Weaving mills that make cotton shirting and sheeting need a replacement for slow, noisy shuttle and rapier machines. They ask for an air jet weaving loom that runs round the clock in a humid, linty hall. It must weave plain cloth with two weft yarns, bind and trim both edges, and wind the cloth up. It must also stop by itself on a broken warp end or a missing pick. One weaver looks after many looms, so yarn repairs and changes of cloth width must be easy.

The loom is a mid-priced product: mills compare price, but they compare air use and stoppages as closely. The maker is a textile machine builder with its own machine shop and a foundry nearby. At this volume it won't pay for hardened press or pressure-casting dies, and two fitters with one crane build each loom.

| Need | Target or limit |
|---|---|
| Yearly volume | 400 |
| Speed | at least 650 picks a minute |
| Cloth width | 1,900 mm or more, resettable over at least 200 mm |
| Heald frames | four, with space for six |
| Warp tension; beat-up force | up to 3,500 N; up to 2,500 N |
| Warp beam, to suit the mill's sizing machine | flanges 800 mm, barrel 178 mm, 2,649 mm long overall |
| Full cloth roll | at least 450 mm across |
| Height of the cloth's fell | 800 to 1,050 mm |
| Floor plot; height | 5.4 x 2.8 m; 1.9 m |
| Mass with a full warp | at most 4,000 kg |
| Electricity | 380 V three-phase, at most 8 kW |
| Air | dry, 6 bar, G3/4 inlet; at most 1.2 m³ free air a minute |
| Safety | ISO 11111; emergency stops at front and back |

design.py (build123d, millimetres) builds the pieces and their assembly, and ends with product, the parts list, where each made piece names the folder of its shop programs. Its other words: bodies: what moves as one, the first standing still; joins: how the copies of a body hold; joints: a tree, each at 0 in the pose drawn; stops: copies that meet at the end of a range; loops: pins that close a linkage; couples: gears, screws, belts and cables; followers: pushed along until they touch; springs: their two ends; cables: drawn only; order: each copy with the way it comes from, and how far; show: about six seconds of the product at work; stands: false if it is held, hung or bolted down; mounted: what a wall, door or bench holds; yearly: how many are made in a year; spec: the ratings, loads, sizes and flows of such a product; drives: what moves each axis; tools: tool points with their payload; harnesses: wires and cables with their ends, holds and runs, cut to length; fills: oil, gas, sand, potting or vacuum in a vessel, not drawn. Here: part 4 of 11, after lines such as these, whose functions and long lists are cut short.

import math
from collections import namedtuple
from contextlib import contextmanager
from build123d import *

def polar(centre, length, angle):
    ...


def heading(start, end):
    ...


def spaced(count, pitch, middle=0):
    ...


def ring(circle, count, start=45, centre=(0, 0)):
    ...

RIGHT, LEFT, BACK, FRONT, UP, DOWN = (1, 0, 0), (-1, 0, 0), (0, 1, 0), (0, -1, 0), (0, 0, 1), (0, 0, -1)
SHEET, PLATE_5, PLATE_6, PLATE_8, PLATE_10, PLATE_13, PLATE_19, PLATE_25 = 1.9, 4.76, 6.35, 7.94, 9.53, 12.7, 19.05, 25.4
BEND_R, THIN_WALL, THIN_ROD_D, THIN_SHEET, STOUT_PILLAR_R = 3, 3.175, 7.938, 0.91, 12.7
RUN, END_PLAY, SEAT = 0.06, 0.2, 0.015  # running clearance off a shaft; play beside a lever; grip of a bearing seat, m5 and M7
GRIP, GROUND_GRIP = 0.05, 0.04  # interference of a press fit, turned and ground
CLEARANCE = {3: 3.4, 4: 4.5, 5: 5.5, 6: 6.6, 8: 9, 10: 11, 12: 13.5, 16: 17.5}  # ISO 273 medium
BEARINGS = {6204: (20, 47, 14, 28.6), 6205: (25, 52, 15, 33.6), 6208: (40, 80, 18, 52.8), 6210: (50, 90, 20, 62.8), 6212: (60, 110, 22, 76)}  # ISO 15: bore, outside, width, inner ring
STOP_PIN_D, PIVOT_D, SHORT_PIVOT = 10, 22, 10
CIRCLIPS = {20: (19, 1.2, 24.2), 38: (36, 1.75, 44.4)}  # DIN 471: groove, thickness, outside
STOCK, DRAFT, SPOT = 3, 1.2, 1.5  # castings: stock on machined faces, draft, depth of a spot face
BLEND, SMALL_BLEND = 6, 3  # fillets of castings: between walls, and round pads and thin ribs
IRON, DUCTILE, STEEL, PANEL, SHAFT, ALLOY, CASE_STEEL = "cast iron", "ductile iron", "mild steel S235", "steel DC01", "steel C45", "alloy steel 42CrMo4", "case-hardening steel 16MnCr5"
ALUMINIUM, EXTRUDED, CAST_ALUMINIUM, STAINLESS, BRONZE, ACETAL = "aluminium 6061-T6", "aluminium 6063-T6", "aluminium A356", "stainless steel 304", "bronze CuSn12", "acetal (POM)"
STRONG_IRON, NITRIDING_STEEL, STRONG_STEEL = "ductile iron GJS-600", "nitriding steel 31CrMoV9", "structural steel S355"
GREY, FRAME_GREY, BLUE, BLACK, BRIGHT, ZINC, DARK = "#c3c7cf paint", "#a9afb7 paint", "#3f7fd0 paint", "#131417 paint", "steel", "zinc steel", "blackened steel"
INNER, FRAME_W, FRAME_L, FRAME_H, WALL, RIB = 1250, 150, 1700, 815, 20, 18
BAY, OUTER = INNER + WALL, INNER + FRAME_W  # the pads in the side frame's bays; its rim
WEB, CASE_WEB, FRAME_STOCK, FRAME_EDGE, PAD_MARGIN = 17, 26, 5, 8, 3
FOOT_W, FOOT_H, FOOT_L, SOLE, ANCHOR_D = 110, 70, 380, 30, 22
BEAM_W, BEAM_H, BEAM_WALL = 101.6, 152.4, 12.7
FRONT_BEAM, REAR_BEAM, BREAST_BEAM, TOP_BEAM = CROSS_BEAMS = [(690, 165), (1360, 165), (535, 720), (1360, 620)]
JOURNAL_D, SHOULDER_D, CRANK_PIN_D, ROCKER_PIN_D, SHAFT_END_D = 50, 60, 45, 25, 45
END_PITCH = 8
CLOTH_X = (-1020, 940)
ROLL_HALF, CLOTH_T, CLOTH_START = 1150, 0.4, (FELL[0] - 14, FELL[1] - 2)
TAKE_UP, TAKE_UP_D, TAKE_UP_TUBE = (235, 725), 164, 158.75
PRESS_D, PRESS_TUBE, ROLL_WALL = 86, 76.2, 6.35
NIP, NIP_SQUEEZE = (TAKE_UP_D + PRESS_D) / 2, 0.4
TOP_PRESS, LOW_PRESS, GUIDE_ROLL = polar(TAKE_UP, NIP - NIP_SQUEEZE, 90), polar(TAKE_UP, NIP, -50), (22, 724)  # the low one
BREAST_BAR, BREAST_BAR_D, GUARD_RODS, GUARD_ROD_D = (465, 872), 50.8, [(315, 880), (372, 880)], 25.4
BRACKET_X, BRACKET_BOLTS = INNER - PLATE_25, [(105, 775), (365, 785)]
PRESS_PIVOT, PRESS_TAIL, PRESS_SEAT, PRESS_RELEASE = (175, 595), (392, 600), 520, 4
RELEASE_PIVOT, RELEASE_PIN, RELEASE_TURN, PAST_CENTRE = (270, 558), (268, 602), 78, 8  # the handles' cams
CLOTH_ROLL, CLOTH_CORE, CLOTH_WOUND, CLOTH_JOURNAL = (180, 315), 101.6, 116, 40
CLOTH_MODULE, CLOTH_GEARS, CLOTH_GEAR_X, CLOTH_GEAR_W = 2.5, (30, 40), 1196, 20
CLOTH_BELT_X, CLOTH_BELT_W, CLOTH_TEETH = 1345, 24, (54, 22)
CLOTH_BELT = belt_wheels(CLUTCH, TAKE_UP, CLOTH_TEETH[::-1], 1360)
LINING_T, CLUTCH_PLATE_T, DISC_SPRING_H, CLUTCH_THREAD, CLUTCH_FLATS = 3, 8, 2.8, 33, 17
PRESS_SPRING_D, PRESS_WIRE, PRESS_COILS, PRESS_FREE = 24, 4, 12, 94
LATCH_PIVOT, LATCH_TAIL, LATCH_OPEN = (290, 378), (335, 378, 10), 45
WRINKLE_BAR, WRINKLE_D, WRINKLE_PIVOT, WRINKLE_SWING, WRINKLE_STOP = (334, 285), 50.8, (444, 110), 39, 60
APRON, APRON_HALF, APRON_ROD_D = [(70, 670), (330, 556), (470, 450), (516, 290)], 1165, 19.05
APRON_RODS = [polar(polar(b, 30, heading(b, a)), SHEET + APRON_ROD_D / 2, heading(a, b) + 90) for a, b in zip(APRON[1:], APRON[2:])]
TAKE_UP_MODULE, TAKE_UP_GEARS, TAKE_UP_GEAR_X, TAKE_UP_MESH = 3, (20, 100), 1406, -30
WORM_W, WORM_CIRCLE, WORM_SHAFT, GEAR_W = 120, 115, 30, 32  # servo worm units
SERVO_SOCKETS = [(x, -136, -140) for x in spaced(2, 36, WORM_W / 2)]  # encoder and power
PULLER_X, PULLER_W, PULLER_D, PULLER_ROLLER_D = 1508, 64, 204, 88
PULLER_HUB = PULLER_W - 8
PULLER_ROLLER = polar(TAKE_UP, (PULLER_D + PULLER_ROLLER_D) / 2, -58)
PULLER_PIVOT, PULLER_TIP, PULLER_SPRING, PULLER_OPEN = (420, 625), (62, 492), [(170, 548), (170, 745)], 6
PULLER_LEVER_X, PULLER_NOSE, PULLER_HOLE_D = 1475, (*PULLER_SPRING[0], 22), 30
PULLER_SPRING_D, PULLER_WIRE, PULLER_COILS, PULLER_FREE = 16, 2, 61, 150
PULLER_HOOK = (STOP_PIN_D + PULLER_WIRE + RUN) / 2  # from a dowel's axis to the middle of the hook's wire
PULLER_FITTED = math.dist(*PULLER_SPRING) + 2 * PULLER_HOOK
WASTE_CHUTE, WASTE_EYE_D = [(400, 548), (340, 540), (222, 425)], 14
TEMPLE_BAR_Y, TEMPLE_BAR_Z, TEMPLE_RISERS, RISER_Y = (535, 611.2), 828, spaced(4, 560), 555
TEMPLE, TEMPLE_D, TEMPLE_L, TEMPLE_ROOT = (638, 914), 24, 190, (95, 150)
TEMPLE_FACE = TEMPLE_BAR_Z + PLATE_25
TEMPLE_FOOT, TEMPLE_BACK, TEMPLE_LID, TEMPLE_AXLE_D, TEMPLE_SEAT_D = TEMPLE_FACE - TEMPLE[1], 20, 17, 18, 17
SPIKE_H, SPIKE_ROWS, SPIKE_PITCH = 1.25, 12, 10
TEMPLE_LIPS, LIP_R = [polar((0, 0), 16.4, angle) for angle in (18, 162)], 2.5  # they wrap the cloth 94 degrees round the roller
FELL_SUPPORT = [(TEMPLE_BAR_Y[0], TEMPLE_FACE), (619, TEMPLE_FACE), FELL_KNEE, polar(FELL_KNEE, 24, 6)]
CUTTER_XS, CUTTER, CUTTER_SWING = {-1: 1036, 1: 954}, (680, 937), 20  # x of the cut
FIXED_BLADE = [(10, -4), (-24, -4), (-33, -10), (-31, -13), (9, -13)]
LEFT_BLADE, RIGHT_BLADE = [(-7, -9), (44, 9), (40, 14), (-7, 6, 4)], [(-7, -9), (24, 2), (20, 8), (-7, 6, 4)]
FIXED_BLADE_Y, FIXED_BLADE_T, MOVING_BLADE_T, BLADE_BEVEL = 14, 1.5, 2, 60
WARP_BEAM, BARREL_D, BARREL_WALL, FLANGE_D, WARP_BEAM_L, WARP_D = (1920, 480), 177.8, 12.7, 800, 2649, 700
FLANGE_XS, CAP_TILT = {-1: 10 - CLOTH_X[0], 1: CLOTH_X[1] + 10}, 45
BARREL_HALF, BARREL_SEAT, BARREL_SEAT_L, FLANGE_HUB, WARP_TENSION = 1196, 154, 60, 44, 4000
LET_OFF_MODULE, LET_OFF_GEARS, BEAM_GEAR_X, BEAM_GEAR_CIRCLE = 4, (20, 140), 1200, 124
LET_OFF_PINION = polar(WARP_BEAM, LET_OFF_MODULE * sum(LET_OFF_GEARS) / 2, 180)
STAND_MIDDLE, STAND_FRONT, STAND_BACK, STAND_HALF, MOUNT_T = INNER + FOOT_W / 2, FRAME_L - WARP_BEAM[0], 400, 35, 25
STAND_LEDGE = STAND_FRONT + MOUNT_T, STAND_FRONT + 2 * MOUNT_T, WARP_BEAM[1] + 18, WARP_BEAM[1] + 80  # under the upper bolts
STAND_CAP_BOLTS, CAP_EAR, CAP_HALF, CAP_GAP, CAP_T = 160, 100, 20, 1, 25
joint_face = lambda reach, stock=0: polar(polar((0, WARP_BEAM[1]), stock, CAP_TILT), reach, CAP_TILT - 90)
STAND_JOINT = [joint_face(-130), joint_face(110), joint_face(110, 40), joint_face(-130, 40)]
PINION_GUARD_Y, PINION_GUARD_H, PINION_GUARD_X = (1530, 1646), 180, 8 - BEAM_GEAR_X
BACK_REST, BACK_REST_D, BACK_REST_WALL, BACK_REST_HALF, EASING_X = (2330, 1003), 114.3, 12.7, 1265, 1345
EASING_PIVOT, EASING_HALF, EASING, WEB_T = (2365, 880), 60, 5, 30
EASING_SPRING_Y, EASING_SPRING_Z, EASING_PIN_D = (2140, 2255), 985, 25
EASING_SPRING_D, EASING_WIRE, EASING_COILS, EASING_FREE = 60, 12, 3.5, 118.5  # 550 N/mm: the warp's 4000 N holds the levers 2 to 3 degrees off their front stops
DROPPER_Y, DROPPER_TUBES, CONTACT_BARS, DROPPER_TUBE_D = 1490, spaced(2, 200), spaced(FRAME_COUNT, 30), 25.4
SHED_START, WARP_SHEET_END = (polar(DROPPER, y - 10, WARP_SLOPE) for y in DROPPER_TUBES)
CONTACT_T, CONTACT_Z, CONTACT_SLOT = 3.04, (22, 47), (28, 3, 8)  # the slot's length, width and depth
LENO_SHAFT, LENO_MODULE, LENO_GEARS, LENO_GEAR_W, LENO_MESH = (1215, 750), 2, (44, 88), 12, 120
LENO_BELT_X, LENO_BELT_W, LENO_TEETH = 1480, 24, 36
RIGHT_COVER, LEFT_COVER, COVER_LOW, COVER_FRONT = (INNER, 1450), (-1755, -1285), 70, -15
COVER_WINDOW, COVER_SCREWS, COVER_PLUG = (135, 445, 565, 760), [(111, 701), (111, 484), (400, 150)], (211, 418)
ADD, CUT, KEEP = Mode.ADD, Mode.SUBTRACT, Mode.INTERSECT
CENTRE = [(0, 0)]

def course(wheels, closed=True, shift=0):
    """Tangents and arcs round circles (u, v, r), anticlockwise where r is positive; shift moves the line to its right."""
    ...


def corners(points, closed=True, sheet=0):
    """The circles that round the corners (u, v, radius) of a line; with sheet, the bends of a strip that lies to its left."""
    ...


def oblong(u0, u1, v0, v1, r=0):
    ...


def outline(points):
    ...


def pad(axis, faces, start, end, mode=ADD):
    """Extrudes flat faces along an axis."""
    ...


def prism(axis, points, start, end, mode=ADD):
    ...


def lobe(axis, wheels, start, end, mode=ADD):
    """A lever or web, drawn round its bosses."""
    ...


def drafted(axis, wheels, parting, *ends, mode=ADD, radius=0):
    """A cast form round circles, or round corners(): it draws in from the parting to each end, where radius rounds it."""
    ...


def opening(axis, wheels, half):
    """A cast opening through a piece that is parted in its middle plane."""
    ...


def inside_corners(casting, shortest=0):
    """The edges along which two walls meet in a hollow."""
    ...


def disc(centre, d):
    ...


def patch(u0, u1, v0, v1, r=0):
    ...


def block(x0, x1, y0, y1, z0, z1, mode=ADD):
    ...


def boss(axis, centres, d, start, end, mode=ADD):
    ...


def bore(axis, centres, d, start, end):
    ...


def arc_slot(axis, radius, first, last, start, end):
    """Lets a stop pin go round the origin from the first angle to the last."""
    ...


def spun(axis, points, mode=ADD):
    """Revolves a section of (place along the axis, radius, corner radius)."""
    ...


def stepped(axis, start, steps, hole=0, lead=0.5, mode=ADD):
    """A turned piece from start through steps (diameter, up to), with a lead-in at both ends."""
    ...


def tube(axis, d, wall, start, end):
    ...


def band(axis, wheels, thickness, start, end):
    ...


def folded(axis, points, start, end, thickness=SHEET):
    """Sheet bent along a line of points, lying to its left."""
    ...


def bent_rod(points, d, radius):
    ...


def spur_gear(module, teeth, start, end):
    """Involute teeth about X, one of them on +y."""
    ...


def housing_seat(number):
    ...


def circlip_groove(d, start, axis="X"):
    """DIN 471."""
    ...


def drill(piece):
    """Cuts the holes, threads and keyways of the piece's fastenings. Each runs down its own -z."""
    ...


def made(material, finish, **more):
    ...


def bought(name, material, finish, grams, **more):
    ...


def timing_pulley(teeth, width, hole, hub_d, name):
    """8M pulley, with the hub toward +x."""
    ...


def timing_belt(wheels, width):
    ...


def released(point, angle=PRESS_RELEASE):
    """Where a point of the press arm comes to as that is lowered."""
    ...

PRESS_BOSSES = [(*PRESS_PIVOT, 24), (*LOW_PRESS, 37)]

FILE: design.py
@made(STEEL, FRAME_GREY)
def make_press_spring_seat():
    """Its ear takes the handle's pivot, and stops the arm. Origin: its middle plane, over the front foot."""
    y, half = PRESS_TAIL[0], PLATE_25 / 2
    ear = course([(*released(boss[:2]), boss[2]) for boss in PRESS_BOSSES], False)[0].distance_to(RELEASE_PIVOT)
    with BuildPart() as part:
        block(-half, half, y - 55, y + 16, PRESS_SEAT - PLATE_25, PRESS_SEAT)
        lobe("X", [(*RELEASE_PIVOT, ear), (y - 55, PRESS_SEAT - half, half)], -half, half)
        drill("Press spring seat")
    return part.part


@made("spring steel", DARK)
def make_press_spring():
    with BuildPart() as part:
        tube("Z", PRESS_SPRING_D, PRESS_WIRE, 0, PRESS_TAIL[1] - PRESS_SEAT)
    return part.part


@made(STEEL, BRIGHT)
def make_cloth_tube():
    with BuildPart() as part:
        tube("X", CLOTH_CORE, THIN_WALL, 20 - CLOTH_GEAR_X, CLOTH_GEAR_X - 20)
    return part.part


@made(STEEL, BRIGHT)
def make_cloth_journal():
    with BuildPart() as part:
        stepped("X", -20, [(CLOTH_CORE - 6.35, 0), (CLOTH_JOURNAL, INNER - CLOTH_GEAR_X + 19.5)], lead=1)
        drill("Cloth journal")
    return part.part


def hub_gear(module, teeth, width, hole, hub_d, name):
    """Spur gear with its hub toward +x."""
    with BuildPart() as part:
        spur_gear(module, teeth, 0, width)
        boss("X", CENTRE, hub_d, width, width + 18)
        bore("X", CENTRE, hole + 0.02, 0, width + 18)
        drill(name)
    return part.part


@made(IRON, FRAME_GREY)
def make_cloth_gear():
    return hub_gear(CLOTH_MODULE, CLOTH_GEARS[1], CLOTH_GEAR_W, CLOTH_JOURNAL, 80, "Cloth gear")


@made(STEEL, GREY)
def make_cloth_cradle():
    """The full roll leaves its seat over the rail toward the front. Origin: on the cloth roll."""
    seat = CLOTH_JOURNAL / 2 + 0.05
    with BuildPart() as part:
        prism("X", [(-146, -48, 8), (100, -48, 10), (100, 20, 5), (seat + 2, 20), (seat, 0), (-seat, 0), (-seat, 12, 3), (-50, 12, 10), (-75, -14, 20), (-128, -14, 8), (-132, 8, 4), (-146, 8, 4)], -PLATE_25 / 2, PLATE_25 / 2)
        bore("X", CENTRE, 2 * seat, -PLATE_25, PLATE_25)
        drill("Cloth cradle")
    return part.part


@made(STEEL, BLACK)
def make_cloth_latch():
    """Lies on the cradle, over the journal. Origin: its middle plane, over the front foot."""
    (y, z), half = CLOTH_ROLL, PLATE_10 / 2
    with BuildPart() as part:
        prism("X", [(y - 22, z + 20.2), (y + 24, z + 20.2), (y + 24, z + 20), (y + 70, z + 20), (y + 110, z + 45), (y + 100, z + 80), (y + 30, z + 52, 20), (y - 22, z + 48, 14)], -half, half)
        lobe("X", [(*LATCH_PIVOT, 10), (*LATCH_TAIL[:2], 7)], -half, half)
        boss("X", [LATCH_PIVOT], 44, -half, half)
        boss("X", [LATCH_TAIL[:2]], 2 * LATCH_TAIL[2], -half, half)
        band("X", corners([(292, 398), (168, 433, 25), (100, 388)], False), 16, -half, half)
        bore("X", [LATCH_PIVOT], PIVOT_D, -half, half)
    return part.part


@made(IRON, FRAME_GREY)
def make_clutch_housing():
    with BuildPart() as part:
        stepped("X", -WALL, [(59.96, 0), (104, 12), (62, 70)], 40, 1)
        bore("X", CENTRE, housing_seat(6204), -WALL, 14 - WALL)
        bore("X", CENTRE, housing_seat(6204), 56, 70)
        drill("Clutch housing")
    return part.part


CLUTCH_KNOB_X = CLOTH_GEAR_X - LINING_T - CLUTCH_PLATE_T - DISC_SPRING_H
CLUTCH_END = CLUTCH_KNOB_X - CLUTCH_THREAD - 5
CLUTCH_FLAT_END = CLOTH_GEAR_X - LINING_T / 2 - CLUTCH_END


@made(SHAFT, BRIGHT, threads=[{"male": True, "d": 16, "pitch": 2, "from": [0, 0, 0], "to": [CLUTCH_THREAD, 0, 0]}])
def make_clutch_shaft():
    steps = [(16, CLUTCH_KNOB_X - 1), (20, CLOTH_GEAR_X + CLOTH_GEAR_W + LINING_T), (60, BRACKET_X), (27, INNER), (20 + SEAT, CLOTH_BELT_X + CLOTH_BELT_W + 18)]
    with BuildPart() as part:
        stepped("X", 0, [(d, x - CLUTCH_END) for d, x in steps], lead=1.5)
        circlip_groove(20, BAY + 70 - CLUTCH_END)
        for side in (-1, 1):
            block(0, CLUTCH_FLAT_END, side * CLUTCH_FLATS / 2, side * CLUTCH_FLATS, -10, 10, CUT)
        drill("Clutch shaft")
    return part.part


@made(SHAFT, BRIGHT)
def make_clutch_plate():
    """It turns with the shaft's flats, so that the slip doesn't wind the knob."""
    with BuildPart() as part:
        boss("X", CENTRE, 60, 0, CLUTCH_PLATE_T)
        with BuildSketch(Plane.YZ):
            Circle(10.05)
            Rectangle(CLUTCH_FLATS + 0.1, 30, mode=KEEP)
        extrude(amount=CLUTCH_PLATE_T, mode=CUT)
    return part.part


@bought("disc spring DIN 2093 A 40 x 20.4 x 2.25, 3.15 free", "spring steel", DARK, 16)
def make_disc_spring():
    with BuildPart() as part:
        spun("X", [(0, 10.2), (0, 11.5), (DISC_SPRING_H - 2.25, 20), (DISC_SPRING_H, 20), (DISC_SPRING_H, 18.7), (2.25, 10.2)])
    return part.part


@made("phenolic laminate", "#5a4632 plastic")
def make_friction_disc():
    with BuildPart() as part:
        stepped("X", 0, [(60, LINING_T)], 20.2, 0)
    return part.part


@made(IRON, DARK)
def make_clutch_pinion():
    with BuildPart() as part:
        spur_gear(CLOTH_MODULE, CLOTH_GEARS[0], 0, CLOTH_GEAR_W)
        bore("X", CENTRE, 20 + RUN, 0, CLOTH_GEAR_W)
    return part.part


IDLER_CLIP, IDLER_SEAT_D = INNER - CLOTH_GEAR_X + END_PLAY, 24


@made(SHAFT, BRIGHT)
def make_idler_stud():
    """Origin: the side frame's inner face."""
    with BuildPart() as part:
        stepped("X", -WEB, [(IDLER_SEAT_D + GROUND_GRIP, 0), (28, IDLER_CLIP - CLOTH_GEAR_W - 2 * END_PLAY), (20 - RUN, IDLER_CLIP + 5)], lead=1)
        circlip_groove(20, IDLER_CLIP)
    return part.part


@bought("disc hand wheel 100 with M16 thread", "bakelite", "black plastic", 260, threads=[{"male": False, "d": 16, "pitch": 2, "from": [-6, 0, 0], "to": [-44, 0, 0]}])
def make_clutch_knob():
    with BuildPart() as part:
        spun("X", [(-6, 8), (-6, 10.5), (0, 10.5), (0, 30), (-8, 30), (-12, 20), (-24, 20), (-26, 48, 9), (-48, 48, 9), (-48, 34), (-44, 30), (-44, 8)])
    return part.part


@made(ALUMINIUM, "aluminium")
def make_cloth_drive_pulley():
    return timing_pulley(CLOTH_TEETH[0], CLOTH_BELT_W, SHAFT_END_D, 76, "Cloth drive pulley")


@made(SHAFT, DARK)
def make_clutch_pulley():
    return timing_pulley(CLOTH_TEETH[1], CLOTH_BELT_W, 20, 42, "Clutch pulley")


@bought("timing belt 1360-8M-20", "rubber CR", "black rubber", 160)
def make_cloth_belt():
    return timing_belt(CLOTH_BELT, CLOTH_BELT_W)


WORM_UNIT = "servo motor 1 kW with worm gearbox 100:1"


@bought(WORM_UNIT, IRON, "#3a3d42 paint", 17000)
def make_worm_unit():
    """The output is along x, the worm in front of it, and the servo hangs below."""
    with BuildPart() as part:
        boss("X", CENTRE, 144, 0, WORM_W)
        boss("Z", [(WORM_W / 2, -63)], 76, -95, 62)
        prism("Z", oblong(WORM_W / 2 - 55, WORM_W / 2 + 55, -118, -8, 12), -290, -95)
        boss("Z", [(WORM_W / 2, -63)], 90, -325, -290)
        for x, y, z in SERVO_SOCKETS:  # angled receptacles, which face down
            block(x - 11, x + 11, y, -118, z + 18, z + 40)
            boss("Z", [(x, y)], 20, z, z + 40)
        bore("X", CENTRE, 40.1, 10, WORM_W)
        drill("Worm unit")
    return part.part


@bought(WORM_UNIT, SHAFT, BRIGHT, 1450)
def make_worm_unit_shaft():
    with BuildPart() as part:
        stepped("X", 10.2, [(40, WORM_W + 2), (WORM_SHAFT, WORM_W + 72)], lead=1)
        drill("Worm unit shaft")
    return part.part


@made(CASE_STEEL, DARK)
def make_take_up_pinion():
    return hub_gear(TAKE_UP_MODULE, TAKE_UP_GEARS[0], GEAR_W, WORM_SHAFT, 50, "Take up pinion")


@made(IRON, DARK)
def make_take_up_gear():
    """A rim on a web."""
    rim, hub = TAKE_UP_MODULE * TAKE_UP_GEARS[1] / 2 - 22, 40
    with BuildPart() as part:
        add(hub_gear(TAKE_UP_MODULE, TAKE_UP_GEARS[1], GEAR_W, SHAFT_END_D, 2 * hub, "Take up gear"))
        spun("X", [(GEAR_W, hub + 6), (GEAR_W / 2, hub + 8, 5), (GEAR_W / 2, rim - 2, 5), (GEAR_W, rim)], CUT)
    return part.part


@made(STEEL, "chrome")
def make_wrinkle_bar():
    """It lays the cloth on, and gives way as the roll grows to 520."""
    half = INNER - END_PLAY - PLATE_10
    with BuildPart() as part:
        tube("X", WRINKLE_D, THIN_WALL, -half, half)
    return part.part


@made(STEEL, GREY)
def make_wrinkle_arm():
    with BuildPart() as part:
        lobe("X", [(0, 0, 34), (math.dist(WRINKLE_PIVOT, WRINKLE_BAR), 0, 30)], -PLATE_10, 0)
        bore("X", CENTRE, PIVOT_D, -PLATE_10, 0)
        arc_slot("X", WRINKLE_STOP, -WRINKLE_SWING / 2, WRINKLE_SWING / 2, -PLATE_10, 0)
    return part.part


@made(STAINLESS, "stainless steel")
def make_apron():
    """Keeps oil and fly off the cloth. Drawn where it stands."""
    with BuildPart() as part:
        folded("X", APRON, -APRON_HALF, APRON_HALF)
    return part.part


@made(STAINLESS, "stainless steel")
def make_apron_rod():
    with BuildPart() as part:
        boss("X", CENTRE, APRON_ROD_D, PLATE_6 - INNER, INNER - PLATE_6)
    return part.part


@made(STAINLESS, "stainless steel")
def make_apron_end():
    with BuildPart() as part:
        lobe("X", [(0, 0, 16), (math.dist(*APRON_RODS), 0, 16)], -PLATE_6, 0)
        drill("Apron end")
    return part.part


@bought("woven cloth 1960 wide", "fabric", "#efece8 paint", 3500, prop=True, flexible=True)
def make_cloth():
    """It ends short of the fell, where the reed beats into it"""
    roller, (back, front) = (*TEMPLE, TEMPLE_D / 2 + CLOTH_T), ((TEMPLE[0] + y, TEMPLE[1] + z, -LIP_R) for y, z in TEMPLE_LIPS)
    *bend, radius = corners(FELL_SUPPORT, False, PLATE_5)[2]
    wrapped, (left, right) = [(*bend, PLATE_5 - radius + CLOTH_T), back, roller, front], CLOTH_X
    parting = (*polar((TEMPLE[0], TEMPLE[1] + roller[2]), 110, 191), 0)
    way = [parting, (*BREAST_BAR, BREAST_BAR_D / 2 + CLOTH_T), (*TAKE_UP, NIP_SQUEEZE + CLOTH_T + 0.1 - TAKE_UP_D / 2), (*TOP_PRESS, PRESS_D / 2 + CLOTH_T), (*GUIDE_ROLL, PRESS_D / 2 + CLOTH_T), (*WRINKLE_BAR, -WRINKLE_D / 2), (*CLOTH_ROLL, CLOTH_T + 0.1 - CLOTH_WOUND / 2)]
    with BuildPart() as part:
        band("X", way, CLOTH_T, *CLOTH_X)
        for over, span in ((wrapped, (left, left + TEMPLE_L)), ([roller], (left + TEMPLE_L + 1, right - TEMPLE_L - 1)), (wrapped, (right - TEMPLE_L, right))):
            band("X", [(*CLOTH_START, 0), *over, (*polar(parting, 1, 188), 0)], CLOTH_T, *span)
        boss("X", [CLOTH_ROLL], CLOTH_WOUND, *CLOTH_X)
        bore("X", [CLOTH_ROLL], CLOTH_CORE, *CLOTH_X)
    return part.part


# ---- Pieces: waste edge puller
@made(IRON, "#12332f paint")
def make_puller_wheel():
    rim = PULLER_D / 2
    with BuildPart() as part:
        spun("X", [(-20, 15.01), (-20, 28), (0, 28), (0, rim, 4), (PULLER_W, rim, 4), (PULLER_W, rim - 9), (12, rim - 12, 6), (12, 28, 6), (PULLER_HUB, 26), (PULLER_HUB, 15.01)])
        bore("X", ring(118, 5), PULLER_HOLE_D, 0, 12)
        drill("Puller wheel")
    return part.part


@made(ALUMINIUM, "aluminium")
def make_puller_roller():
    with BuildPart() as part:
        stepped("X", 0, [(PULLER_ROLLER_D, PULLER_W + 20)], 16, 3)
        bore("X", CENTRE, 60, PULLER_W - 4, PULLER_W + 20)
    return part.part


@made(SHAFT, ZINC)
def make_puller_axle():
    start = PULLER_X - PULLER_LEVER_X
    with BuildPart() as part:
        stepped("X", 0, [(14 + GRIP, PLATE_10), (16 - RUN, start + PULLER_W - 4 + END_PLAY), (24, start + PULLER_W)])
    return part.part


@made(ALUMINIUM, "aluminium")
def make_puller_spacer():
    with BuildPart() as part:
        stepped("X", PLATE_10, [(25.4, PULLER_X - PULLER_LEVER_X - END_PLAY)], 16)
    return part.part


@made(STEEL, ZINC)
def make_puller_lever():
    """Origin: its inner face, over the front foot."""
    with BuildPart() as part:
        lobe("X", [(*PULLER_PIVOT, 20), (*PULLER_ROLLER, 18)], 0, PLATE_10)
        lobe("X", [(*PULLER_ROLLER, 17), (*PULLER_TIP, 9)], 0, PLATE_10)
        lobe("X", [PULLER_NOSE], 0, PLATE_10)
        bore("X", [PULLER_PIVOT], PIVOT_D, 0, PLATE_10)
        bore("X", [PULLER_ROLLER], 14, 0, PLATE_10)
        drill("Puller lever")
    return part.part


@made(STEEL, FRAME_GREY)
def make_puller_plate():
    """Closes the window in the front cover from behind. Origin: its outer face, over the front foot."""
    with BuildPart() as part:
        prism("X", oblong(COVER_WINDOW[0] - 6, COVER_WINDOW[1] + 12, 470, COVER_WINDOW[3] + 12, 6), -PLATE_10, 0)
        bore("X", [TAKE_UP], 36, -PLATE_10, 0)
        drill("Puller plate")
    return part.part


@made(STEEL, FRAME_GREY)
def make_puller_post():
    with BuildPart() as part:
        stepped("X", 0, [(31.75, PULLER_LEVER_X - END_PLAY - RIGHT_COVER[1] + SHEET)])
        drill("Puller post")
    return part.part


@made("spring steel", "#b9ab7c paint")
def make_puller_spring():
    """Hooked on two dowels, it pulls the roller against the wheel."""
    with BuildPart() as part:
        tube("Z", PULLER_SPRING_D, PULLER_WIRE, 0, PULLER_FITTED)
        bore("Y", [(0, PULLER_HOOK), (0, PULLER_FITTED - PULLER_HOOK)], STOP_PIN_D + RUN, -PULLER_SPRING_D, PULLER_SPRING_D)
    return part.part


@made(PANEL, GREY)
def make_waste_chute():
    """Origin: the front cover's side, over the front foot."""
    with BuildPart() as part:
        folded("X", WASTE_CHUTE, 0, 150)
    return part.part


@made(STEEL, "#e9e9e6 paint")
def make_waste_guide():
    """Arm with the eye that turns the waste edge down to the puller."""
    with BuildPart() as part:
        prism("Y", [(0, -34), (104, -12), (104, 10), (0, -8)], 0, PLATE_10)
        boss("Y", [(108, 0)], 40, 0, PLATE_10)
        bore("Y", [(108, 0)], WASTE_EYE_D, 0, PLATE_10)
    return part.part


@bought("waste bin 35 litres", "PP", "#c4a282 plastic", 1100)
def make_waste_bin():
    foot, mouth, height, wall, rim = (252, 312), (304, 412), 382, 2.5, 9

    def level(z, inset):
        w, d = (a + (b - a) * z / height - 2 * inset for a, b in zip(foot, mouth))
        return Pos(0, 0, z) * outline(oblong(-w / 2, w / 2, -d / 2, d / 2, 30 + 14 * z / height - inset))

    with BuildPart() as part:
        loft([level(0, 0), level(height, 0)])
        extrude(level(height, -rim), 14, dir=DOWN)
        loft([level(wall, wall), level(height, wall)], mode=CUT)
        bore("Y", [(x, height - 36) for x in spaced(2, 115)], 10, -mouth[1], mouth[1])
        bore("X", [(y, height - 36) for y in spaced(2, 200)], 10, -mouth[0], mouth[0])
    return part.part


# ---- Pieces: temples and cutters
@made(STEEL, DARK)
def make_temple_bar():
    with BuildPart() as part:
        block(-1200, INNER - 15, 0, TEMPLE_BAR_Y[1] - TEMPLE_BAR_Y[0], 0, PLATE_25)
        drill("Temple bar")
    return part.part


@made(STEEL, ZINC)
def make_temple_riser():
    """Carries the temple bar on the breast beam."""
    top, (front, back) = BREAST_BEAM[1] + BEAM_H / 2, spaced(2, 80, BREAST_BEAM[0])
    low, high = (polar(BREAST_BAR, BREAST_BAR_D / 2 + 5, angle) for angle in (-90, -25))
    with BuildPart() as part:
        prism("X", [(front, top), (back, top), (back, TEMPLE_BAR_Z), (TEMPLE_BAR_Y[0] - 8, TEMPLE_BAR_Z, 5), high, BREAST_BAR, low], -PLATE_25 / 2, PLATE_25 / 2)
        bore("X", [BREAST_BAR], BREAST_BAR_D, -PLATE_25, PLATE_25)
        drill("Temple riser")
    return part.part


@made(STEEL, "chrome")
def make_fell_support():
    """Bears the cloth up to the reed's tunnel against the pull of the lower shed."""
    with BuildPart() as part:
        folded("X", FELL_SUPPORT, CLOTH_X[0] + 10, CLOTH_X[1] - 10, PLATE_5)
        drill("Fell support")
    return part.part


def temple_bracket_casting(side):
    """Parted at its back. Origin: on the roller, at the cloth's edge."""
    (near, far), sole, seat, lid, back = TEMPLE_ROOT, TEMPLE_FOOT - FRAME_STOCK, TEMPLE_FOOT + 16 + SPOT, TEMPLE_LID, TEMPLE_BACK
    root, tip = side * (near + 5), -side * (TEMPLE_L + 12)
    with BuildPart() as part:
        drafted("Y", patch(*sorted((side * near, side * far)), sole, 90), back, -100)
        prism("X", [(-98, sole), (back, sole), (back, 76), (-20, 75, 20), (-52, 25, 15), (-56, seat + 1, 6), (-98, seat, 4)], side * near, side * far, KEEP)
        with BuildPart():
            drafted("Y", patch(-2 * TEMPLE_L, 2 * TEMPLE_L, lid, lid + 10), back, -50)
            prism("Z", [(root, -42), (root, back), (tip, back), (tip + side, -8, 12), (-side * 120, -36, 40)], lid, lid + 10, KEEP)
        drafted("Y", corners([(root, lid + 5), (root, 74), (-side * 110, 70, 80), (tip + side * 8, 44, 10), (tip + side * 8, lid + 5)][::side]), back, 8)
        with BuildPart():
            for x in (-115, -20, 70):
                drafted("Y", patch(side * x - 4.5, side * x + 4.5, lid + 4, 70), 10, -34)
            prism("X", [(-32, lid + 6), (10, lid + 6), (10, 64), (-32, lid + 8)], root, tip, KEEP)
        fillet(inside_corners(part.part), 2)
    return part.part


def temple_bracket(side, name):
    """Stands outside the cloth; its ribbed lid reaches in over the roller."""
    with BuildPart() as part:
        add(temple_bracket_casting(side))
        split(bisect_by=Plane.XY.offset(TEMPLE_FOOT))
        drill(name)
    return part.part


@made(DUCTILE, "#26272a paint")
def make_temple_bracket_left():
    return temple_bracket(-1, "Temple bracket left")


@made(DUCTILE, "#26272a paint")
def make_temple_bracket_right():
    return temple_bracket(1, "Temple bracket right")


@made(ALLOY, BRIGHT)
def make_temple_axle():
    with BuildPart() as part:
        stepped("X", -TEMPLE_L - 4, [(21, -TEMPLE_L - END_PLAY), (TEMPLE_AXLE_D - RUN, TEMPLE_ROOT[0]), (TEMPLE_SEAT_D + GRIP, TEMPLE_ROOT[0] + 30)])
    return part.part


TEMPLE_CORE_R = TEMPLE_D / 2 - SPIKE_H
TEMPLE_RINGS = [point for x in spaced(TEMPLE_L // SPIKE_PITCH, SPIKE_PITCH, -TEMPLE_L / 2) for point in ((x - 2, TEMPLE_CORE_R), (x, TEMPLE_D / 2), (x, TEMPLE_CORE_R))]
TEMPLE_TURNED = [(-TEMPLE_L, TEMPLE_AXLE_D / 2), (-TEMPLE_L, TEMPLE_CORE_R), *TEMPLE_RINGS, (TEMPLE_ROOT[0] - 1, TEMPLE_CORE_R), (TEMPLE_ROOT[0] - 1, TEMPLE_AXLE_D / 2)]
TEMPLE_FLUTES = [[polar((0, 0), r, (k + part) * 360 / SPIKE_ROWS) for r, part in ((TEMPLE_CORE_R + 0.3, 0.14), (TEMPLE_D / 2 + 0.6, -0.05), (TEMPLE_D / 2 + 1, 0.5), (TEMPLE_D / 2 + 0.6, 1.05), (TEMPLE_CORE_R + 0.3, 0.86))] for k in range(SPIKE_ROWS)]


@made("brass C360", "brass")
def make_temple_roller():
    """Flutes part its rings into spikes. Their steep sides face the selvedge, and hold the cloth out to its width."""
    with BuildPart() as part:
        spun("X", TEMPLE_TURNED)
        for flute in TEMPLE_FLUTES:
            prism("X", flute, -TEMPLE_L, 0, CUT)
    return part.part

@made("brass C360", "brass")
def make_temple_cover():
    """Screwed under the lid."""
    back, front = TEMPLE_LIPS
    with BuildPart() as part:
        lobe("X", [(*back, LIP_R), (back[0], TEMPLE_LID - LIP_R, LIP_R), (front[0], TEMPLE_LID - LIP_R, LIP_R), (*front, LIP_R), (0, 0, -TEMPLE_D / 2 - 1.5)], -TEMPLE_L / 2, TEMPLE_L / 2)
        drill("Temple cover")
    return part.part


SOLENOID = "rotary solenoid 35, 24 V, 20 degrees, spring return"


@bought(SOLENOID, STEEL, ZINC, 170)
def make_cutter_solenoid():
    with BuildPart() as part:
        stepped("X", 0, [(35, 28)], 6.06, 1)
        drill("Cutter solenoid")
    return part.part


@bought(SOLENOID, SHAFT, BRIGHT, 8)
def make_cutter_spindle():
    with BuildPart() as part:
        stepped("X", -9, [(6, 27)])
        block(-9, -PLATE_5, -3, 3, 2.5, 3, CUT)
    return part.part


@made(STEEL, DARK)
def make_cutter_foot():
    """Origin: on the temple bar's back edge."""
    with BuildPart() as part:
        prism("Z", oblong(-21, 21, -45, 0, 3), 0, PLATE_8)
        drill("Cutter foot")
    return part.part


@made(STEEL, DARK)
def make_cutter_bracket():
    """Origin: on the cutter's spindle."""
    foot, edge, half = TEMPLE_FACE + PLATE_8 - CUTTER[1], TEMPLE_BAR_Y[1] - CUTTER[0], PLATE_5 / 2
    with BuildPart() as part:
        prism("X", [(edge - 42, foot), (edge + 12, foot), (-20, -45), (-6, -24), (15, -13), (22, -13), (22, -5), (17, -5), (17, 18, 12), (-17, 18, 12), (-23, -36, 6), (-45, -46), (edge - 42, foot + 7)], -half, half)
        bore("X", CENTRE, CLEARANCE[6], -half, half)
        drill("Cutter bracket")
    return part.part


def blade(points, thickness, on_spindle=False):
    """Its shear face lies on z = 0; the thickness has the sign of the side on which the metal lies."""
    edge = Plane(points[0], Vector(polar((0, 0), 1, heading(*points[:2]) + 90)), Vector(points[1]) - Vector(points[0]))
    with BuildPart() as part:
        with BuildSketch():
            add(outline(points))
            if on_spindle:
                add(Face(Wire.make_circle(2.985)) & outline(oblong(-3, 3, -3, 2.5)), mode=CUT)
        extrude(amount=thickness, dir=UP)
        extrude(edge * outline([(0, 0), (abs(thickness) / math.tan(math.radians(BLADE_BEVEL)), thickness), (-1, thickness), (-1, 0)]), 70, both=True, mode=CUT)
    return part.part


@made("tool steel D2", BRIGHT)
def make_fixed_blade():
    with BuildPart() as part:
        add(blade(FIXED_BLADE, FIXED_BLADE_T))
        drill("Fixed blade")
    return part.part


@made("tool steel D2", BRIGHT)
def make_moving_blade_left():
    return blade(LEFT_BLADE, MOVING_BLADE_T, True)


@made("tool steel D2", BRIGHT)
def make_moving_blade_right():
    return blade(RIGHT_BLADE, -MOVING_BLADE_T, True)


# ---- Pieces: let-off
def beam_stand_casting(side):
    """Parted in the middle of its web. Origin: on the floor under the beam."""
    front, back, sole, z, half = STAND_FRONT - FRAME_STOCK, STAND_BACK, -FRAME_STOCK, WARP_BEAM[1], STAND_HALF
    rail = z - CAP_EAR - 8
    with BuildPart() as part:
        drafted("X", corners([(front, sole), (back, sole), (back, 200, 30), (330, rail, 20), (joint_face(150, STOCK)[0] + 2, rail, 20), joint_face(-CAP_EAR, STOCK), (*joint_face(-CAP_EAR, -55), 15), (-115, z, 20), (front, z)]), 0, -half, half)
        for s in (-1, 1):
            drafted("X", corners([(front + 55, 45, 20), (back - 30, 45, 20), (back - 30, 195, 20), (312, rail - 32, 20), (front + 55, rail - 32, 20)]), s * half, s * 11, mode=CUT, radius=5)
        for y in (-40, 200):
            opening("X", disc((y, 195), 170), 11)
        opening("X", disc((0, z), BEARINGS[6212][1] - 18), half)
        drafted("X", patch(front, STAND_FRONT + MOUNT_T + FRAME_STOCK, FOOT_H, z + 70), 0, side * (INNER - STAND_MIDDLE), side * (OUTER - STAND_MIDDLE))
        drafted("X", patch(front, back, sole, 24), 0, -FOOT_W / 2, FOOT_W / 2)
        fillet(inside_corners(part.part), BLEND)
    return part.part


def beam_stand(side, name):
    """Bolted behind the side frame. Its seat is split on the slant, so the beam lies in it behind a lip 16 high while the cap is off."""
    with BuildPart() as part:
        add(beam_stand_casting(side))
        block(-FRAME_W, FRAME_W, STAND_FRONT, STAND_BACK + 1, 0, FRAME_H, KEEP)
        block(-FRAME_W, FRAME_W, *STAND_LEDGE, CUT)
        prism("X", STAND_JOINT, -STAND_HALF, STAND_HALF, CUT)
        bore("X", [(0, WARP_BEAM[1])], BEARINGS[6212][1], -side * STAND_HALF, side * (BEARINGS[6212][2] / 2 + END_PLAY))
        bore("X", [(0, WARP_BEAM[1])], BEARINGS[6212][1] - 12, -STAND_HALF, STAND_HALF)
        drill(name)
    return part.part


@made(IRON, FRAME_GREY)
def make_beam_stand_left():
    return beam_stand(-1, "Beam stand left")


@made(IRON, FRAME_GREY)
def make_beam_stand_right():
    return beam_stand(1, "Beam stand right")


def beam_cap_casting():
    half = [(CAP_EAR, CAP_GAP - STOCK, 0), (CAP_EAR, CAP_T + SPOT, 0), (58, CAP_T + SPOT, 3), (50, 74, 35)]
    with BuildPart() as part:
        drafted("X", corners(half + [(-y, z, r) for y, z, r in half[::-1]]), 0, -CAP_HALF, CAP_HALF)
        opening("X", disc((0, 0), BEARINGS[6212][1] - 2 * STOCK), CAP_HALF)
    return part.part


@made(DUCTILE, FRAME_GREY)
def make_beam_cap():
    """It stops short of the stand, and so clamps the bearing."""
    with BuildPart() as part:
        add(beam_cap_casting())
        split(bisect_by=Plane.XY.offset(CAP_GAP))
        bore("X", CENTRE, BEARINGS[6212][1], -CAP_HALF, CAP_HALF)
        drill("Beam cap")
    return part.part


@made(ALUMINIUM, "aluminium")
def make_beam_barrel():
    with BuildPart() as part:
        tube("X", BARREL_D, BARREL_WALL, -BARREL_HALF, BARREL_HALF)
        for side in (-1, 1):
            bore("X", CENTRE, BARREL_SEAT, side * (BARREL_HALF - BARREL_SEAT_L - 2), side * BARREL_HALF)
        drill("Beam barrel")
    return part.part


FLANGE_BACK, FLANGE_HUB_D = 26, BARREL_D + 48
FLANGE_TURNED = [(0, BARREL_D / 2 + 0.25), (0, FLANGE_D / 2 - 3), (3, FLANGE_D / 2), (FLANGE_HUB, FLANGE_D / 2), (FLANGE_HUB, BARREL_D / 2 + 0.25)]


def beam_flange_casting():
    """Parted at the face that holds the yarn; twelve ribs stiffen its back."""
    rim, hub, hole, top = FLANGE_D / 2 + STOCK, FLANGE_HUB_D / 2, BARREL_D / 2 - STOCK, FLANGE_HUB + STOCK
    web, back, rib, pitch = 13, FLANGE_BACK, 12, 30
    bay = [(106, -0.5, 12), (356, -0.5, 12), (366, 0, 250), (356, 0.5, 12), (106, 0.5, 12)]  # from where its sides would meet: length, angle in pitches, corner radius
    with BuildPart() as part:
        spun("X", [(-STOCK, hole - 1), (-STOCK, rim + 1), (back, rim), (back, hub + 0.5, BLEND), (top, hub), (top, hole)])
        for angle in range(0, 360, pitch):
            apex = polar((0, 0), rib / 2 / math.sin(math.radians(pitch / 2)), angle)
            drafted("X", corners([(*polar(apex, length, angle + turn * pitch), r) for length, turn, r in bay]), back, web, mode=CUT, radius=BLEND)
    return part.part


@made(CAST_ALUMINIUM, "aluminium")
def make_beam_flange():
    with BuildPart() as part:
        add(beam_flange_casting())
        spun("X", FLANGE_TURNED, KEEP)
        drill("Beam flange")
    return part.part


HUB_FLOOR, HUB_CORE_D = -12, 30
HUB_STEPS = [(BARREL_SEAT + 0.09, 0), (BARREL_D - 2, BEAM_GEAR_X - BARREL_HALF), (90, 40), (72, STAND_MIDDLE - 11 - BARREL_HALF), (60 + SEAT, WARP_BEAM_L / 2 - BARREL_HALF)]


def beam_hub_casting():
    """Hollow where it sits in the barrel, cored through its journal, and parted at its collar."""
    back, (seat, *steps) = -BARREL_SEAT_L - STOCK, HUB_STEPS
    with BuildPart() as part:
        for d, end in [(seat[0], back)] + [(d, end + STOCK) for d, end in steps]:
            drafted("X", disc((0, 0), round(d + 2 * STOCK + 2 * abs(end) * math.tan(math.radians(DRAFT)))), -STOCK, end)
        fillet(inside_corners(part.part), SMALL_BLEND)
        drafted("X", disc((0, 0), 98), back, HUB_FLOOR, mode=CUT, radius=12)
        bore("X", CENTRE, HUB_CORE_D, back, steps[-1][1] + STOCK)
    return part.part


@made(DUCTILE, DARK)
def make_beam_hub():
    with BuildPart() as part:
        add(beam_hub_casting())
        stepped("X", -BARREL_SEAT_L, HUB_STEPS, lead=2, mode=KEEP)
        drill("Beam hub")
    return part.part


BEAM_GEAR_R, BEAM_GEAR_W, BEAM_GEAR_BORE = LET_OFF_MODULE * (LET_OFF_GEARS[1] / 2 + 1), GEAR_W - 2, 90.04


def beam_gear_casting():
    """A rim on a web with six openings, parted at its flat side."""
    rim, hole, web, top = BEAM_GEAR_R + STOCK, BEAM_GEAR_BORE / 2 - STOCK, 12 + SPOT, BEAM_GEAR_W + STOCK
    with BuildPart() as part:
        spun("X", [(-STOCK, hole - 0.5), (-STOCK, rim + 1), (top, rim), (top, 256), (web, 255, 5), (web, hole)])
        for centre in ring(340, 6, 0):
            drafted("X", disc(centre, 130), web, -STOCK, mode=CUT)
    return part.part


@made(DUCTILE, DARK)
def make_beam_gear():
    with BuildPart() as part:
        add(beam_gear_casting())
        bore("X", CENTRE, BEAM_GEAR_BORE, 0, BEAM_GEAR_W)
        drill("Beam gear")
        with BuildPart(mode=KEEP):
            spur_gear(LET_OFF_MODULE, LET_OFF_GEARS[1], 0, BEAM_GEAR_W)
    return part.part


@made(CASE_STEEL, DARK)
def make_let_off_pinion():
    return hub_gear(LET_OFF_MODULE, LET_OFF_GEARS[0], GEAR_W, WORM_SHAFT, 56, "Let off pinion")


PINION_GUARD_FOLDS = {"Y": [(x, LET_OFF_PINION[1] + up * PINION_GUARD_H / 2) for x, up in ((-INNER, -1), (PINION_GUARD_X, -1), (PINION_GUARD_X, 1), (-INNER, 1))], "Z": [(-INNER, PINION_GUARD_Y[0]), (PINION_GUARD_X, PINION_GUARD_Y[0]), (PINION_GUARD_X, PINION_GUARD_Y[1] + 40)]}
BEND_RELIEF = BEND_R + SHEET + 1


@made(PANEL, GREY)
def make_pinion_guard():
    """A tray over the let-off pinion and its nip; its rims end 5 short of the beam gear's teeth. Drawn where it stands."""
    with BuildPart() as part:
        folded("Y", PINION_GUARD_FOLDS["Y"], PINION_GUARD_Y[0] + BEND_RELIEF, PINION_GUARD_Y[1])
        folded("Z", PINION_GUARD_FOLDS["Z"], *spaced(2, PINION_GUARD_H - 2 * BEND_RELIEF, LET_OFF_PINION[1]))
        drill("Pinion guard")
    return part.part


@bought("sized cotton warp thread, wound to 700", "fabric", "#efece8 paint", 330000, prop=True)
def make_warp():
    """The yarn on the beam, and its sheet as far as the warp stop motion."""
    with BuildPart() as part:
        band("X", [(*WARP_BEAM, WARP_D / 2 - 0.1), (*BACK_REST, BACK_REST_D / 2 + CLOTH_T), (WARP_SHEET_END[0], WARP_SHEET_END[1] + CLOTH_T + 0.1, 0)], CLOTH_T, *CLOTH_X)
        boss("X", [WARP_BEAM], WARP_D, 0.2 - FLANGE_XS[-1], FLANGE_XS[1] - 0.2)
        bore("X", [WARP_BEAM], BARREL_D, -BARREL_HALF, BARREL_HALF)
    return part.part


# ---- Pieces: back rest and warp stop motion
EASING_NOSE = (EASING_PIVOT[0], EASING_PIVOT[1] - 70, 16)
CELL_SEAT = (-WEB_T, WEB_T, EASING_SPRING_Y[0] - 30, EASING_SPRING_Y[1], EASING_SPRING_Z - 35, EASING_SPRING_Z + 50)
EASING_BOSS_D, EASING_BOSS_HALF = 54, WEB_T / 2 + 2  # faced, to guide the fork
EASING_FORK = oblong(-EASING_BOSS_HALF - END_PLAY, EASING_BOSS_HALF + END_PLAY, -250, -72)


def back_rest_bracket_casting():
    """Origin: its middle plane, where it is parted, over the front foot."""
    horn, (y, z), front = CELL_SEAT[2] + STOCK, EASING_PIVOT, FRAME_L - STOCK
    with BuildPart() as part:
        drafted("X", corners([(FRAME_L, 600), (FRAME_L + 80, 620, 40), (y + 45, z - 105, 20), (y + 40, z + 32, 28), (horn, z + 20, 15), (horn, EASING_SPRING_Z + 35, 6), (horn - 48, EASING_SPRING_Z + 35, 15), (horn - 113, 840, 60), (FRAME_L, 805)]), 0, -WEB_T / 2, WEB_T / 2)
        drafted("X", patch(front, FRAME_L + MOUNT_T + 2 * SPOT, 590, 812), 0, -FOOT_W / 2, FOOT_W / 2)
        fillet(inside_corners(part.part, 100), BLEND)
        drafted("X", disc(EASING_PIVOT, EASING_BOSS_D), 0, -EASING_BOSS_HALF - STOCK, EASING_BOSS_HALF + STOCK)
        fillet(inside_corners(part.part, 100), SMALL_BLEND)
        for centre in ((1850, 735), (1990, 755)):
            opening("X", disc(centre, 90), WEB_T / 2)
    return part.part


@made(IRON, FRAME_GREY)
def make_back_rest_bracket():
    """Reaches back from the side frame; its horn takes the load cell."""
    with BuildPart() as part:
        add(back_rest_bracket_casting())
        split(bisect_by=Plane.ZX.offset(FRAME_L))
        block(*CELL_SEAT, CUT)
        for side in (-1, 1):
            bore("X", [EASING_PIVOT], 2 * EASING_BOSS_D, side * EASING_BOSS_HALF, side * WEB_T)
        bore("X", [EASING_PIVOT], EASING_PIN_D, -WEB_T, WEB_T)
        bore("Y", [(0, EASING_SPRING_Z)], 15.98, CELL_SEAT[2] - 16, CELL_SEAT[2])
        drill("Back rest bracket")
    return part.part


def from_back_rest(y, z):
    return y - BACK_REST[0], z - BACK_REST[1]


def easing_lever_casting():
    """Parted in its middle plane. Origin: on the back rest."""
    pivot, nose, (face, spring), upper = from_back_rest(*EASING_PIVOT), from_back_rest(*EASING_NOSE[:2]), from_back_rest(EASING_SPRING_Y[1], EASING_SPRING_Z), (10, 104)
    with BuildPart() as part:
        drafted("X", [(0, 0, 62), (*upper, 38)], 0, -EASING_HALF, EASING_HALF)
        for wheels in ([(0, 0, 58), (*pivot, 30)], [(*pivot, 18), (*nose, 11)], [(*nose, EASING_NOSE[2] + EASING_FORK[1][0] * math.tan(math.radians(DRAFT)))]):
            drafted("X", wheels, 0, -36, 36)
        drafted("X", patch(face - 5, 0, spring - 36, spring + 36, 4), 0, -36, 36)
        fillet(inside_corners(part.part), SMALL_BLEND)
        for centre, d in (((0, 0), BEARINGS[6208][1] - 2 * STOCK - 1), (upper, 38)):
            opening("X", disc(centre, d), EASING_HALF)
    return part.part


@made(IRON, GREY)
def make_easing_lever():
    """Forked over the bracket; holds the back rest's bearing, and has a second seat above it for another warp line."""
    face, spring = from_back_rest(EASING_SPRING_Y[1], EASING_SPRING_Z)
    with BuildPart() as part:
        add(easing_lever_casting())
        prism("Y", EASING_FORK, -100, 120, CUT)
        bore("X", CENTRE, housing_seat(6208), -EASING_HALF, EASING_HALF)
        bore("X", [from_back_rest(*EASING_PIVOT)], EASING_PIN_D + GROUND_GRIP + RUN, -EASING_HALF, EASING_HALF)
        bore("Y", [(0, spring)], EASING_SPRING_D + 2, face - 10, face)
    return part.part


@made(SHAFT, BRIGHT)
def make_easing_pin():
    with BuildPart() as part:
        stepped("X", -38, [(EASING_PIN_D + GROUND_GRIP, 38)], lead=1)
    return part.part


@made("spring steel", "#b9ab7c paint")
def make_easing_spring():
    with BuildPart() as part:
        tube("Z", EASING_SPRING_D, EASING_WIRE, 0, EASING_SPRING_Y[1] - EASING_SPRING_Y[0])
    return part.part


@bought("compression load cell 10 kN with spring seat, 24 V two-wire 4 to 20 mA", STAINLESS, "stainless steel", 450)
def make_load_cell():
    with BuildPart() as part:
        stepped("Y", -44, [(16, -30), (EASING_SPRING_D + 2, 0), (EASING_SPRING_D - 2 * EASING_WIRE - 1, 12)], lead=1)
    return part.part


@made(STEEL, "chrome")
def make_back_rest_tube():
    with BuildPart() as part:
        tube("X", BACK_REST_D, BACK_REST_WALL, -BACK_REST_HALF, BACK_REST_HALF)
    return part.part


@made(STRONG_STEEL, BRIGHT)
def make_back_rest_journal():
    with BuildPart() as part:
        stepped("X", -25, [(BACK_REST_D - 2 * BACK_REST_WALL, 0), (50, EASING_X + 30 - BACK_REST_HALF), (40 + SEAT, EASING_X + EASING_HALF + 22 - BACK_REST_HALF)], lead=1.5)
    return part.part


@made("phenolic laminate", "#8f949b plastic")
def make_dropper_cheek():
    """Origin: on the warp line, which is its y."""
    half = PLATE_19 / 2
    with BuildPart() as part:
        prism("X", [(-50, -237, 10), (50, -237, 10), (50, -70, 30), (125, -40, 15), (125, 62, 10), (-135, 62, 10), (-135, -40, 15), (-50, -70, 30)], -half, half)
        bore("X", [(y, -DROPPER_TUBE_D / 2) for y in DROPPER_TUBES], DROPPER_TUBE_D - 0.05, -half, half)
        for side in (-1, 1):  # blind, so that the bars stay insulated from the frame; it serves at either end
            with BuildSketch(Plane.YZ.offset(side * half)):
                with Locations(*((y, sum(CONTACT_Z) / 2) for y in CONTACT_BARS)):
                    SlotOverall(*CONTACT_SLOT[:2], rotation=90)
            extrude(amount=-side * CONTACT_SLOT[2], mode=CUT)
        drill("Dropper cheek")
    return part.part


@made(STAINLESS, "stainless steel")
def make_dropper_tube():
    with BuildPart() as part:
        tube("X", DROPPER_TUBE_D, 2, -INNER, INNER)
    return part.part


@bought("warp stop contact bar 25 x 3 x 2477", STAINLESS, "stainless steel", 1300)
def make_contact_bar():
    half = INNER - PLATE_19 + CONTACT_SLOT[2] - 0.5
    with BuildPart() as part:
        block(-half, half, -CONTACT_T / 2, CONTACT_T / 2, *CONTACT_Z)
    return part.part


@bought("pack of closed drop wires 145 x 11", "stainless steel 420", "stainless steel", 1100)
def make_drop_wires():
    top, length, half, wire = CONTACT_Z[1] + 8, 145, 5.5, 2
    xs = range(CLOTH_X[0], CLOTH_X[1] + 1, 2 * END_PITCH)
    with BuildPart() as part:
        pad("Y", [Face(Wire.make_polygon([p for x in xs for p in ((x - wire / 2, 16), (x - wire / 2, top - length), (x + wire / 2, top - length), (x + wire / 2, 16))] + [(xs[-1] + wire / 2, top), (xs[0] - wire / 2, top)]))], -half, half)
        block(-INNER, INNER, -2, 2, CONTACT_Z[0] - 2, CONTACT_Z[1], CUT)
    return part.part


@bought("warp stop terminal box with lamp 24 V", "ABS", "#dd2430 plastic", 120)
def make_dropper_box():
    with BuildPart() as part:
        prism("X", oblong(-24, 24, -32, 32, 4), -44, 0)
        drill("Dropper box")
    return part.part


SEARCH_ROD = [(0, 0, -60), (0, 0, 135), (195, 150, 285)]
SEARCH_LEVER = SEARCH_ROD, 12.7, 30  # a bent rod: its line, diameter and bend radius


@made(SHAFT, "chrome")
def make_search_lever():
    """The handle with which a weaver shakes the rows to find a fallen drop wire."""
    return bent_rod(*SEARCH_LEVER)


@bought("ball knob 32 DIN 319, press-on", "bakelite", "black plastic", 22)
def make_ball_knob():
    with BuildPart() as part:
        Sphere(16)
        bore("Z", CENTRE, SEARCH_LEVER[1] - 0.1, -16, 0)
    return part.part


# ---- Pieces: leno units
LENO_CLIP_X = INNER + 3 + BEARINGS[6204][2]
LENO_SHAFT_DS = 19.99, 20 + SEAT  # h6 and m5


@made(SHAFT, BRIGHT)
def make_leno_shaft():
    """Gears, pulley and bearings slide along it; only the bearings' seats are tight."""
    sliding, seat = LENO_SHAFT_DS
    with BuildPart() as part:
        stepped("X", -LENO_BELT_X - LENO_BELT_W - 18, [(sliding, -LENO_CLIP_X), (seat, -INNER), (sliding, INNER), (seat, LENO_CLIP_X), (sliding, LENO_CLIP_X + 6)], lead=1)
        for start in (-LENO_CLIP_X - CIRCLIPS[20][1] - 0.1, LENO_CLIP_X):
            circlip_groove(20, start)
        drill("Leno shaft")
    return part.part


@made(STEEL, FRAME_GREY)
def make_leno_steady():
    """Keeps the middle of the leno shaft from whirling. Origin: on that shaft."""
    y, foot = TOP_BEAM[0] - LENO_SHAFT[0], TOP_BEAM[1] + BEAM_H / 2 - LENO_SHAFT[1]
    with BuildPart() as part:
        prism("X", [(y - 60, foot), (y + 36, foot), (y + 36, foot + 20), (y - 20, foot + 20, 20), (20, 26, 30), (-26, 26, 24), (-26, -24, 24)], -PLATE_19 / 2, PLATE_19 / 2)
        bore("X", CENTRE, 25, -PLATE_19, PLATE_19)
        drill("Leno steady")
    return part.part


@bought("oil-impregnated bush ISO 2795 20 x 25 x 20", "sintered bronze", "bronze", 24)
def make_steady_bush():
    with BuildPart() as part:
        stepped("X", -10, [(25.04, 10)], 20.07)
    return part.part


@made(SHAFT, DARK)
def make_leno_drive_gear():
    return hub_gear(LENO_MODULE, LENO_GEARS[0], LENO_GEAR_W, 20, 42, "Leno drive gear")
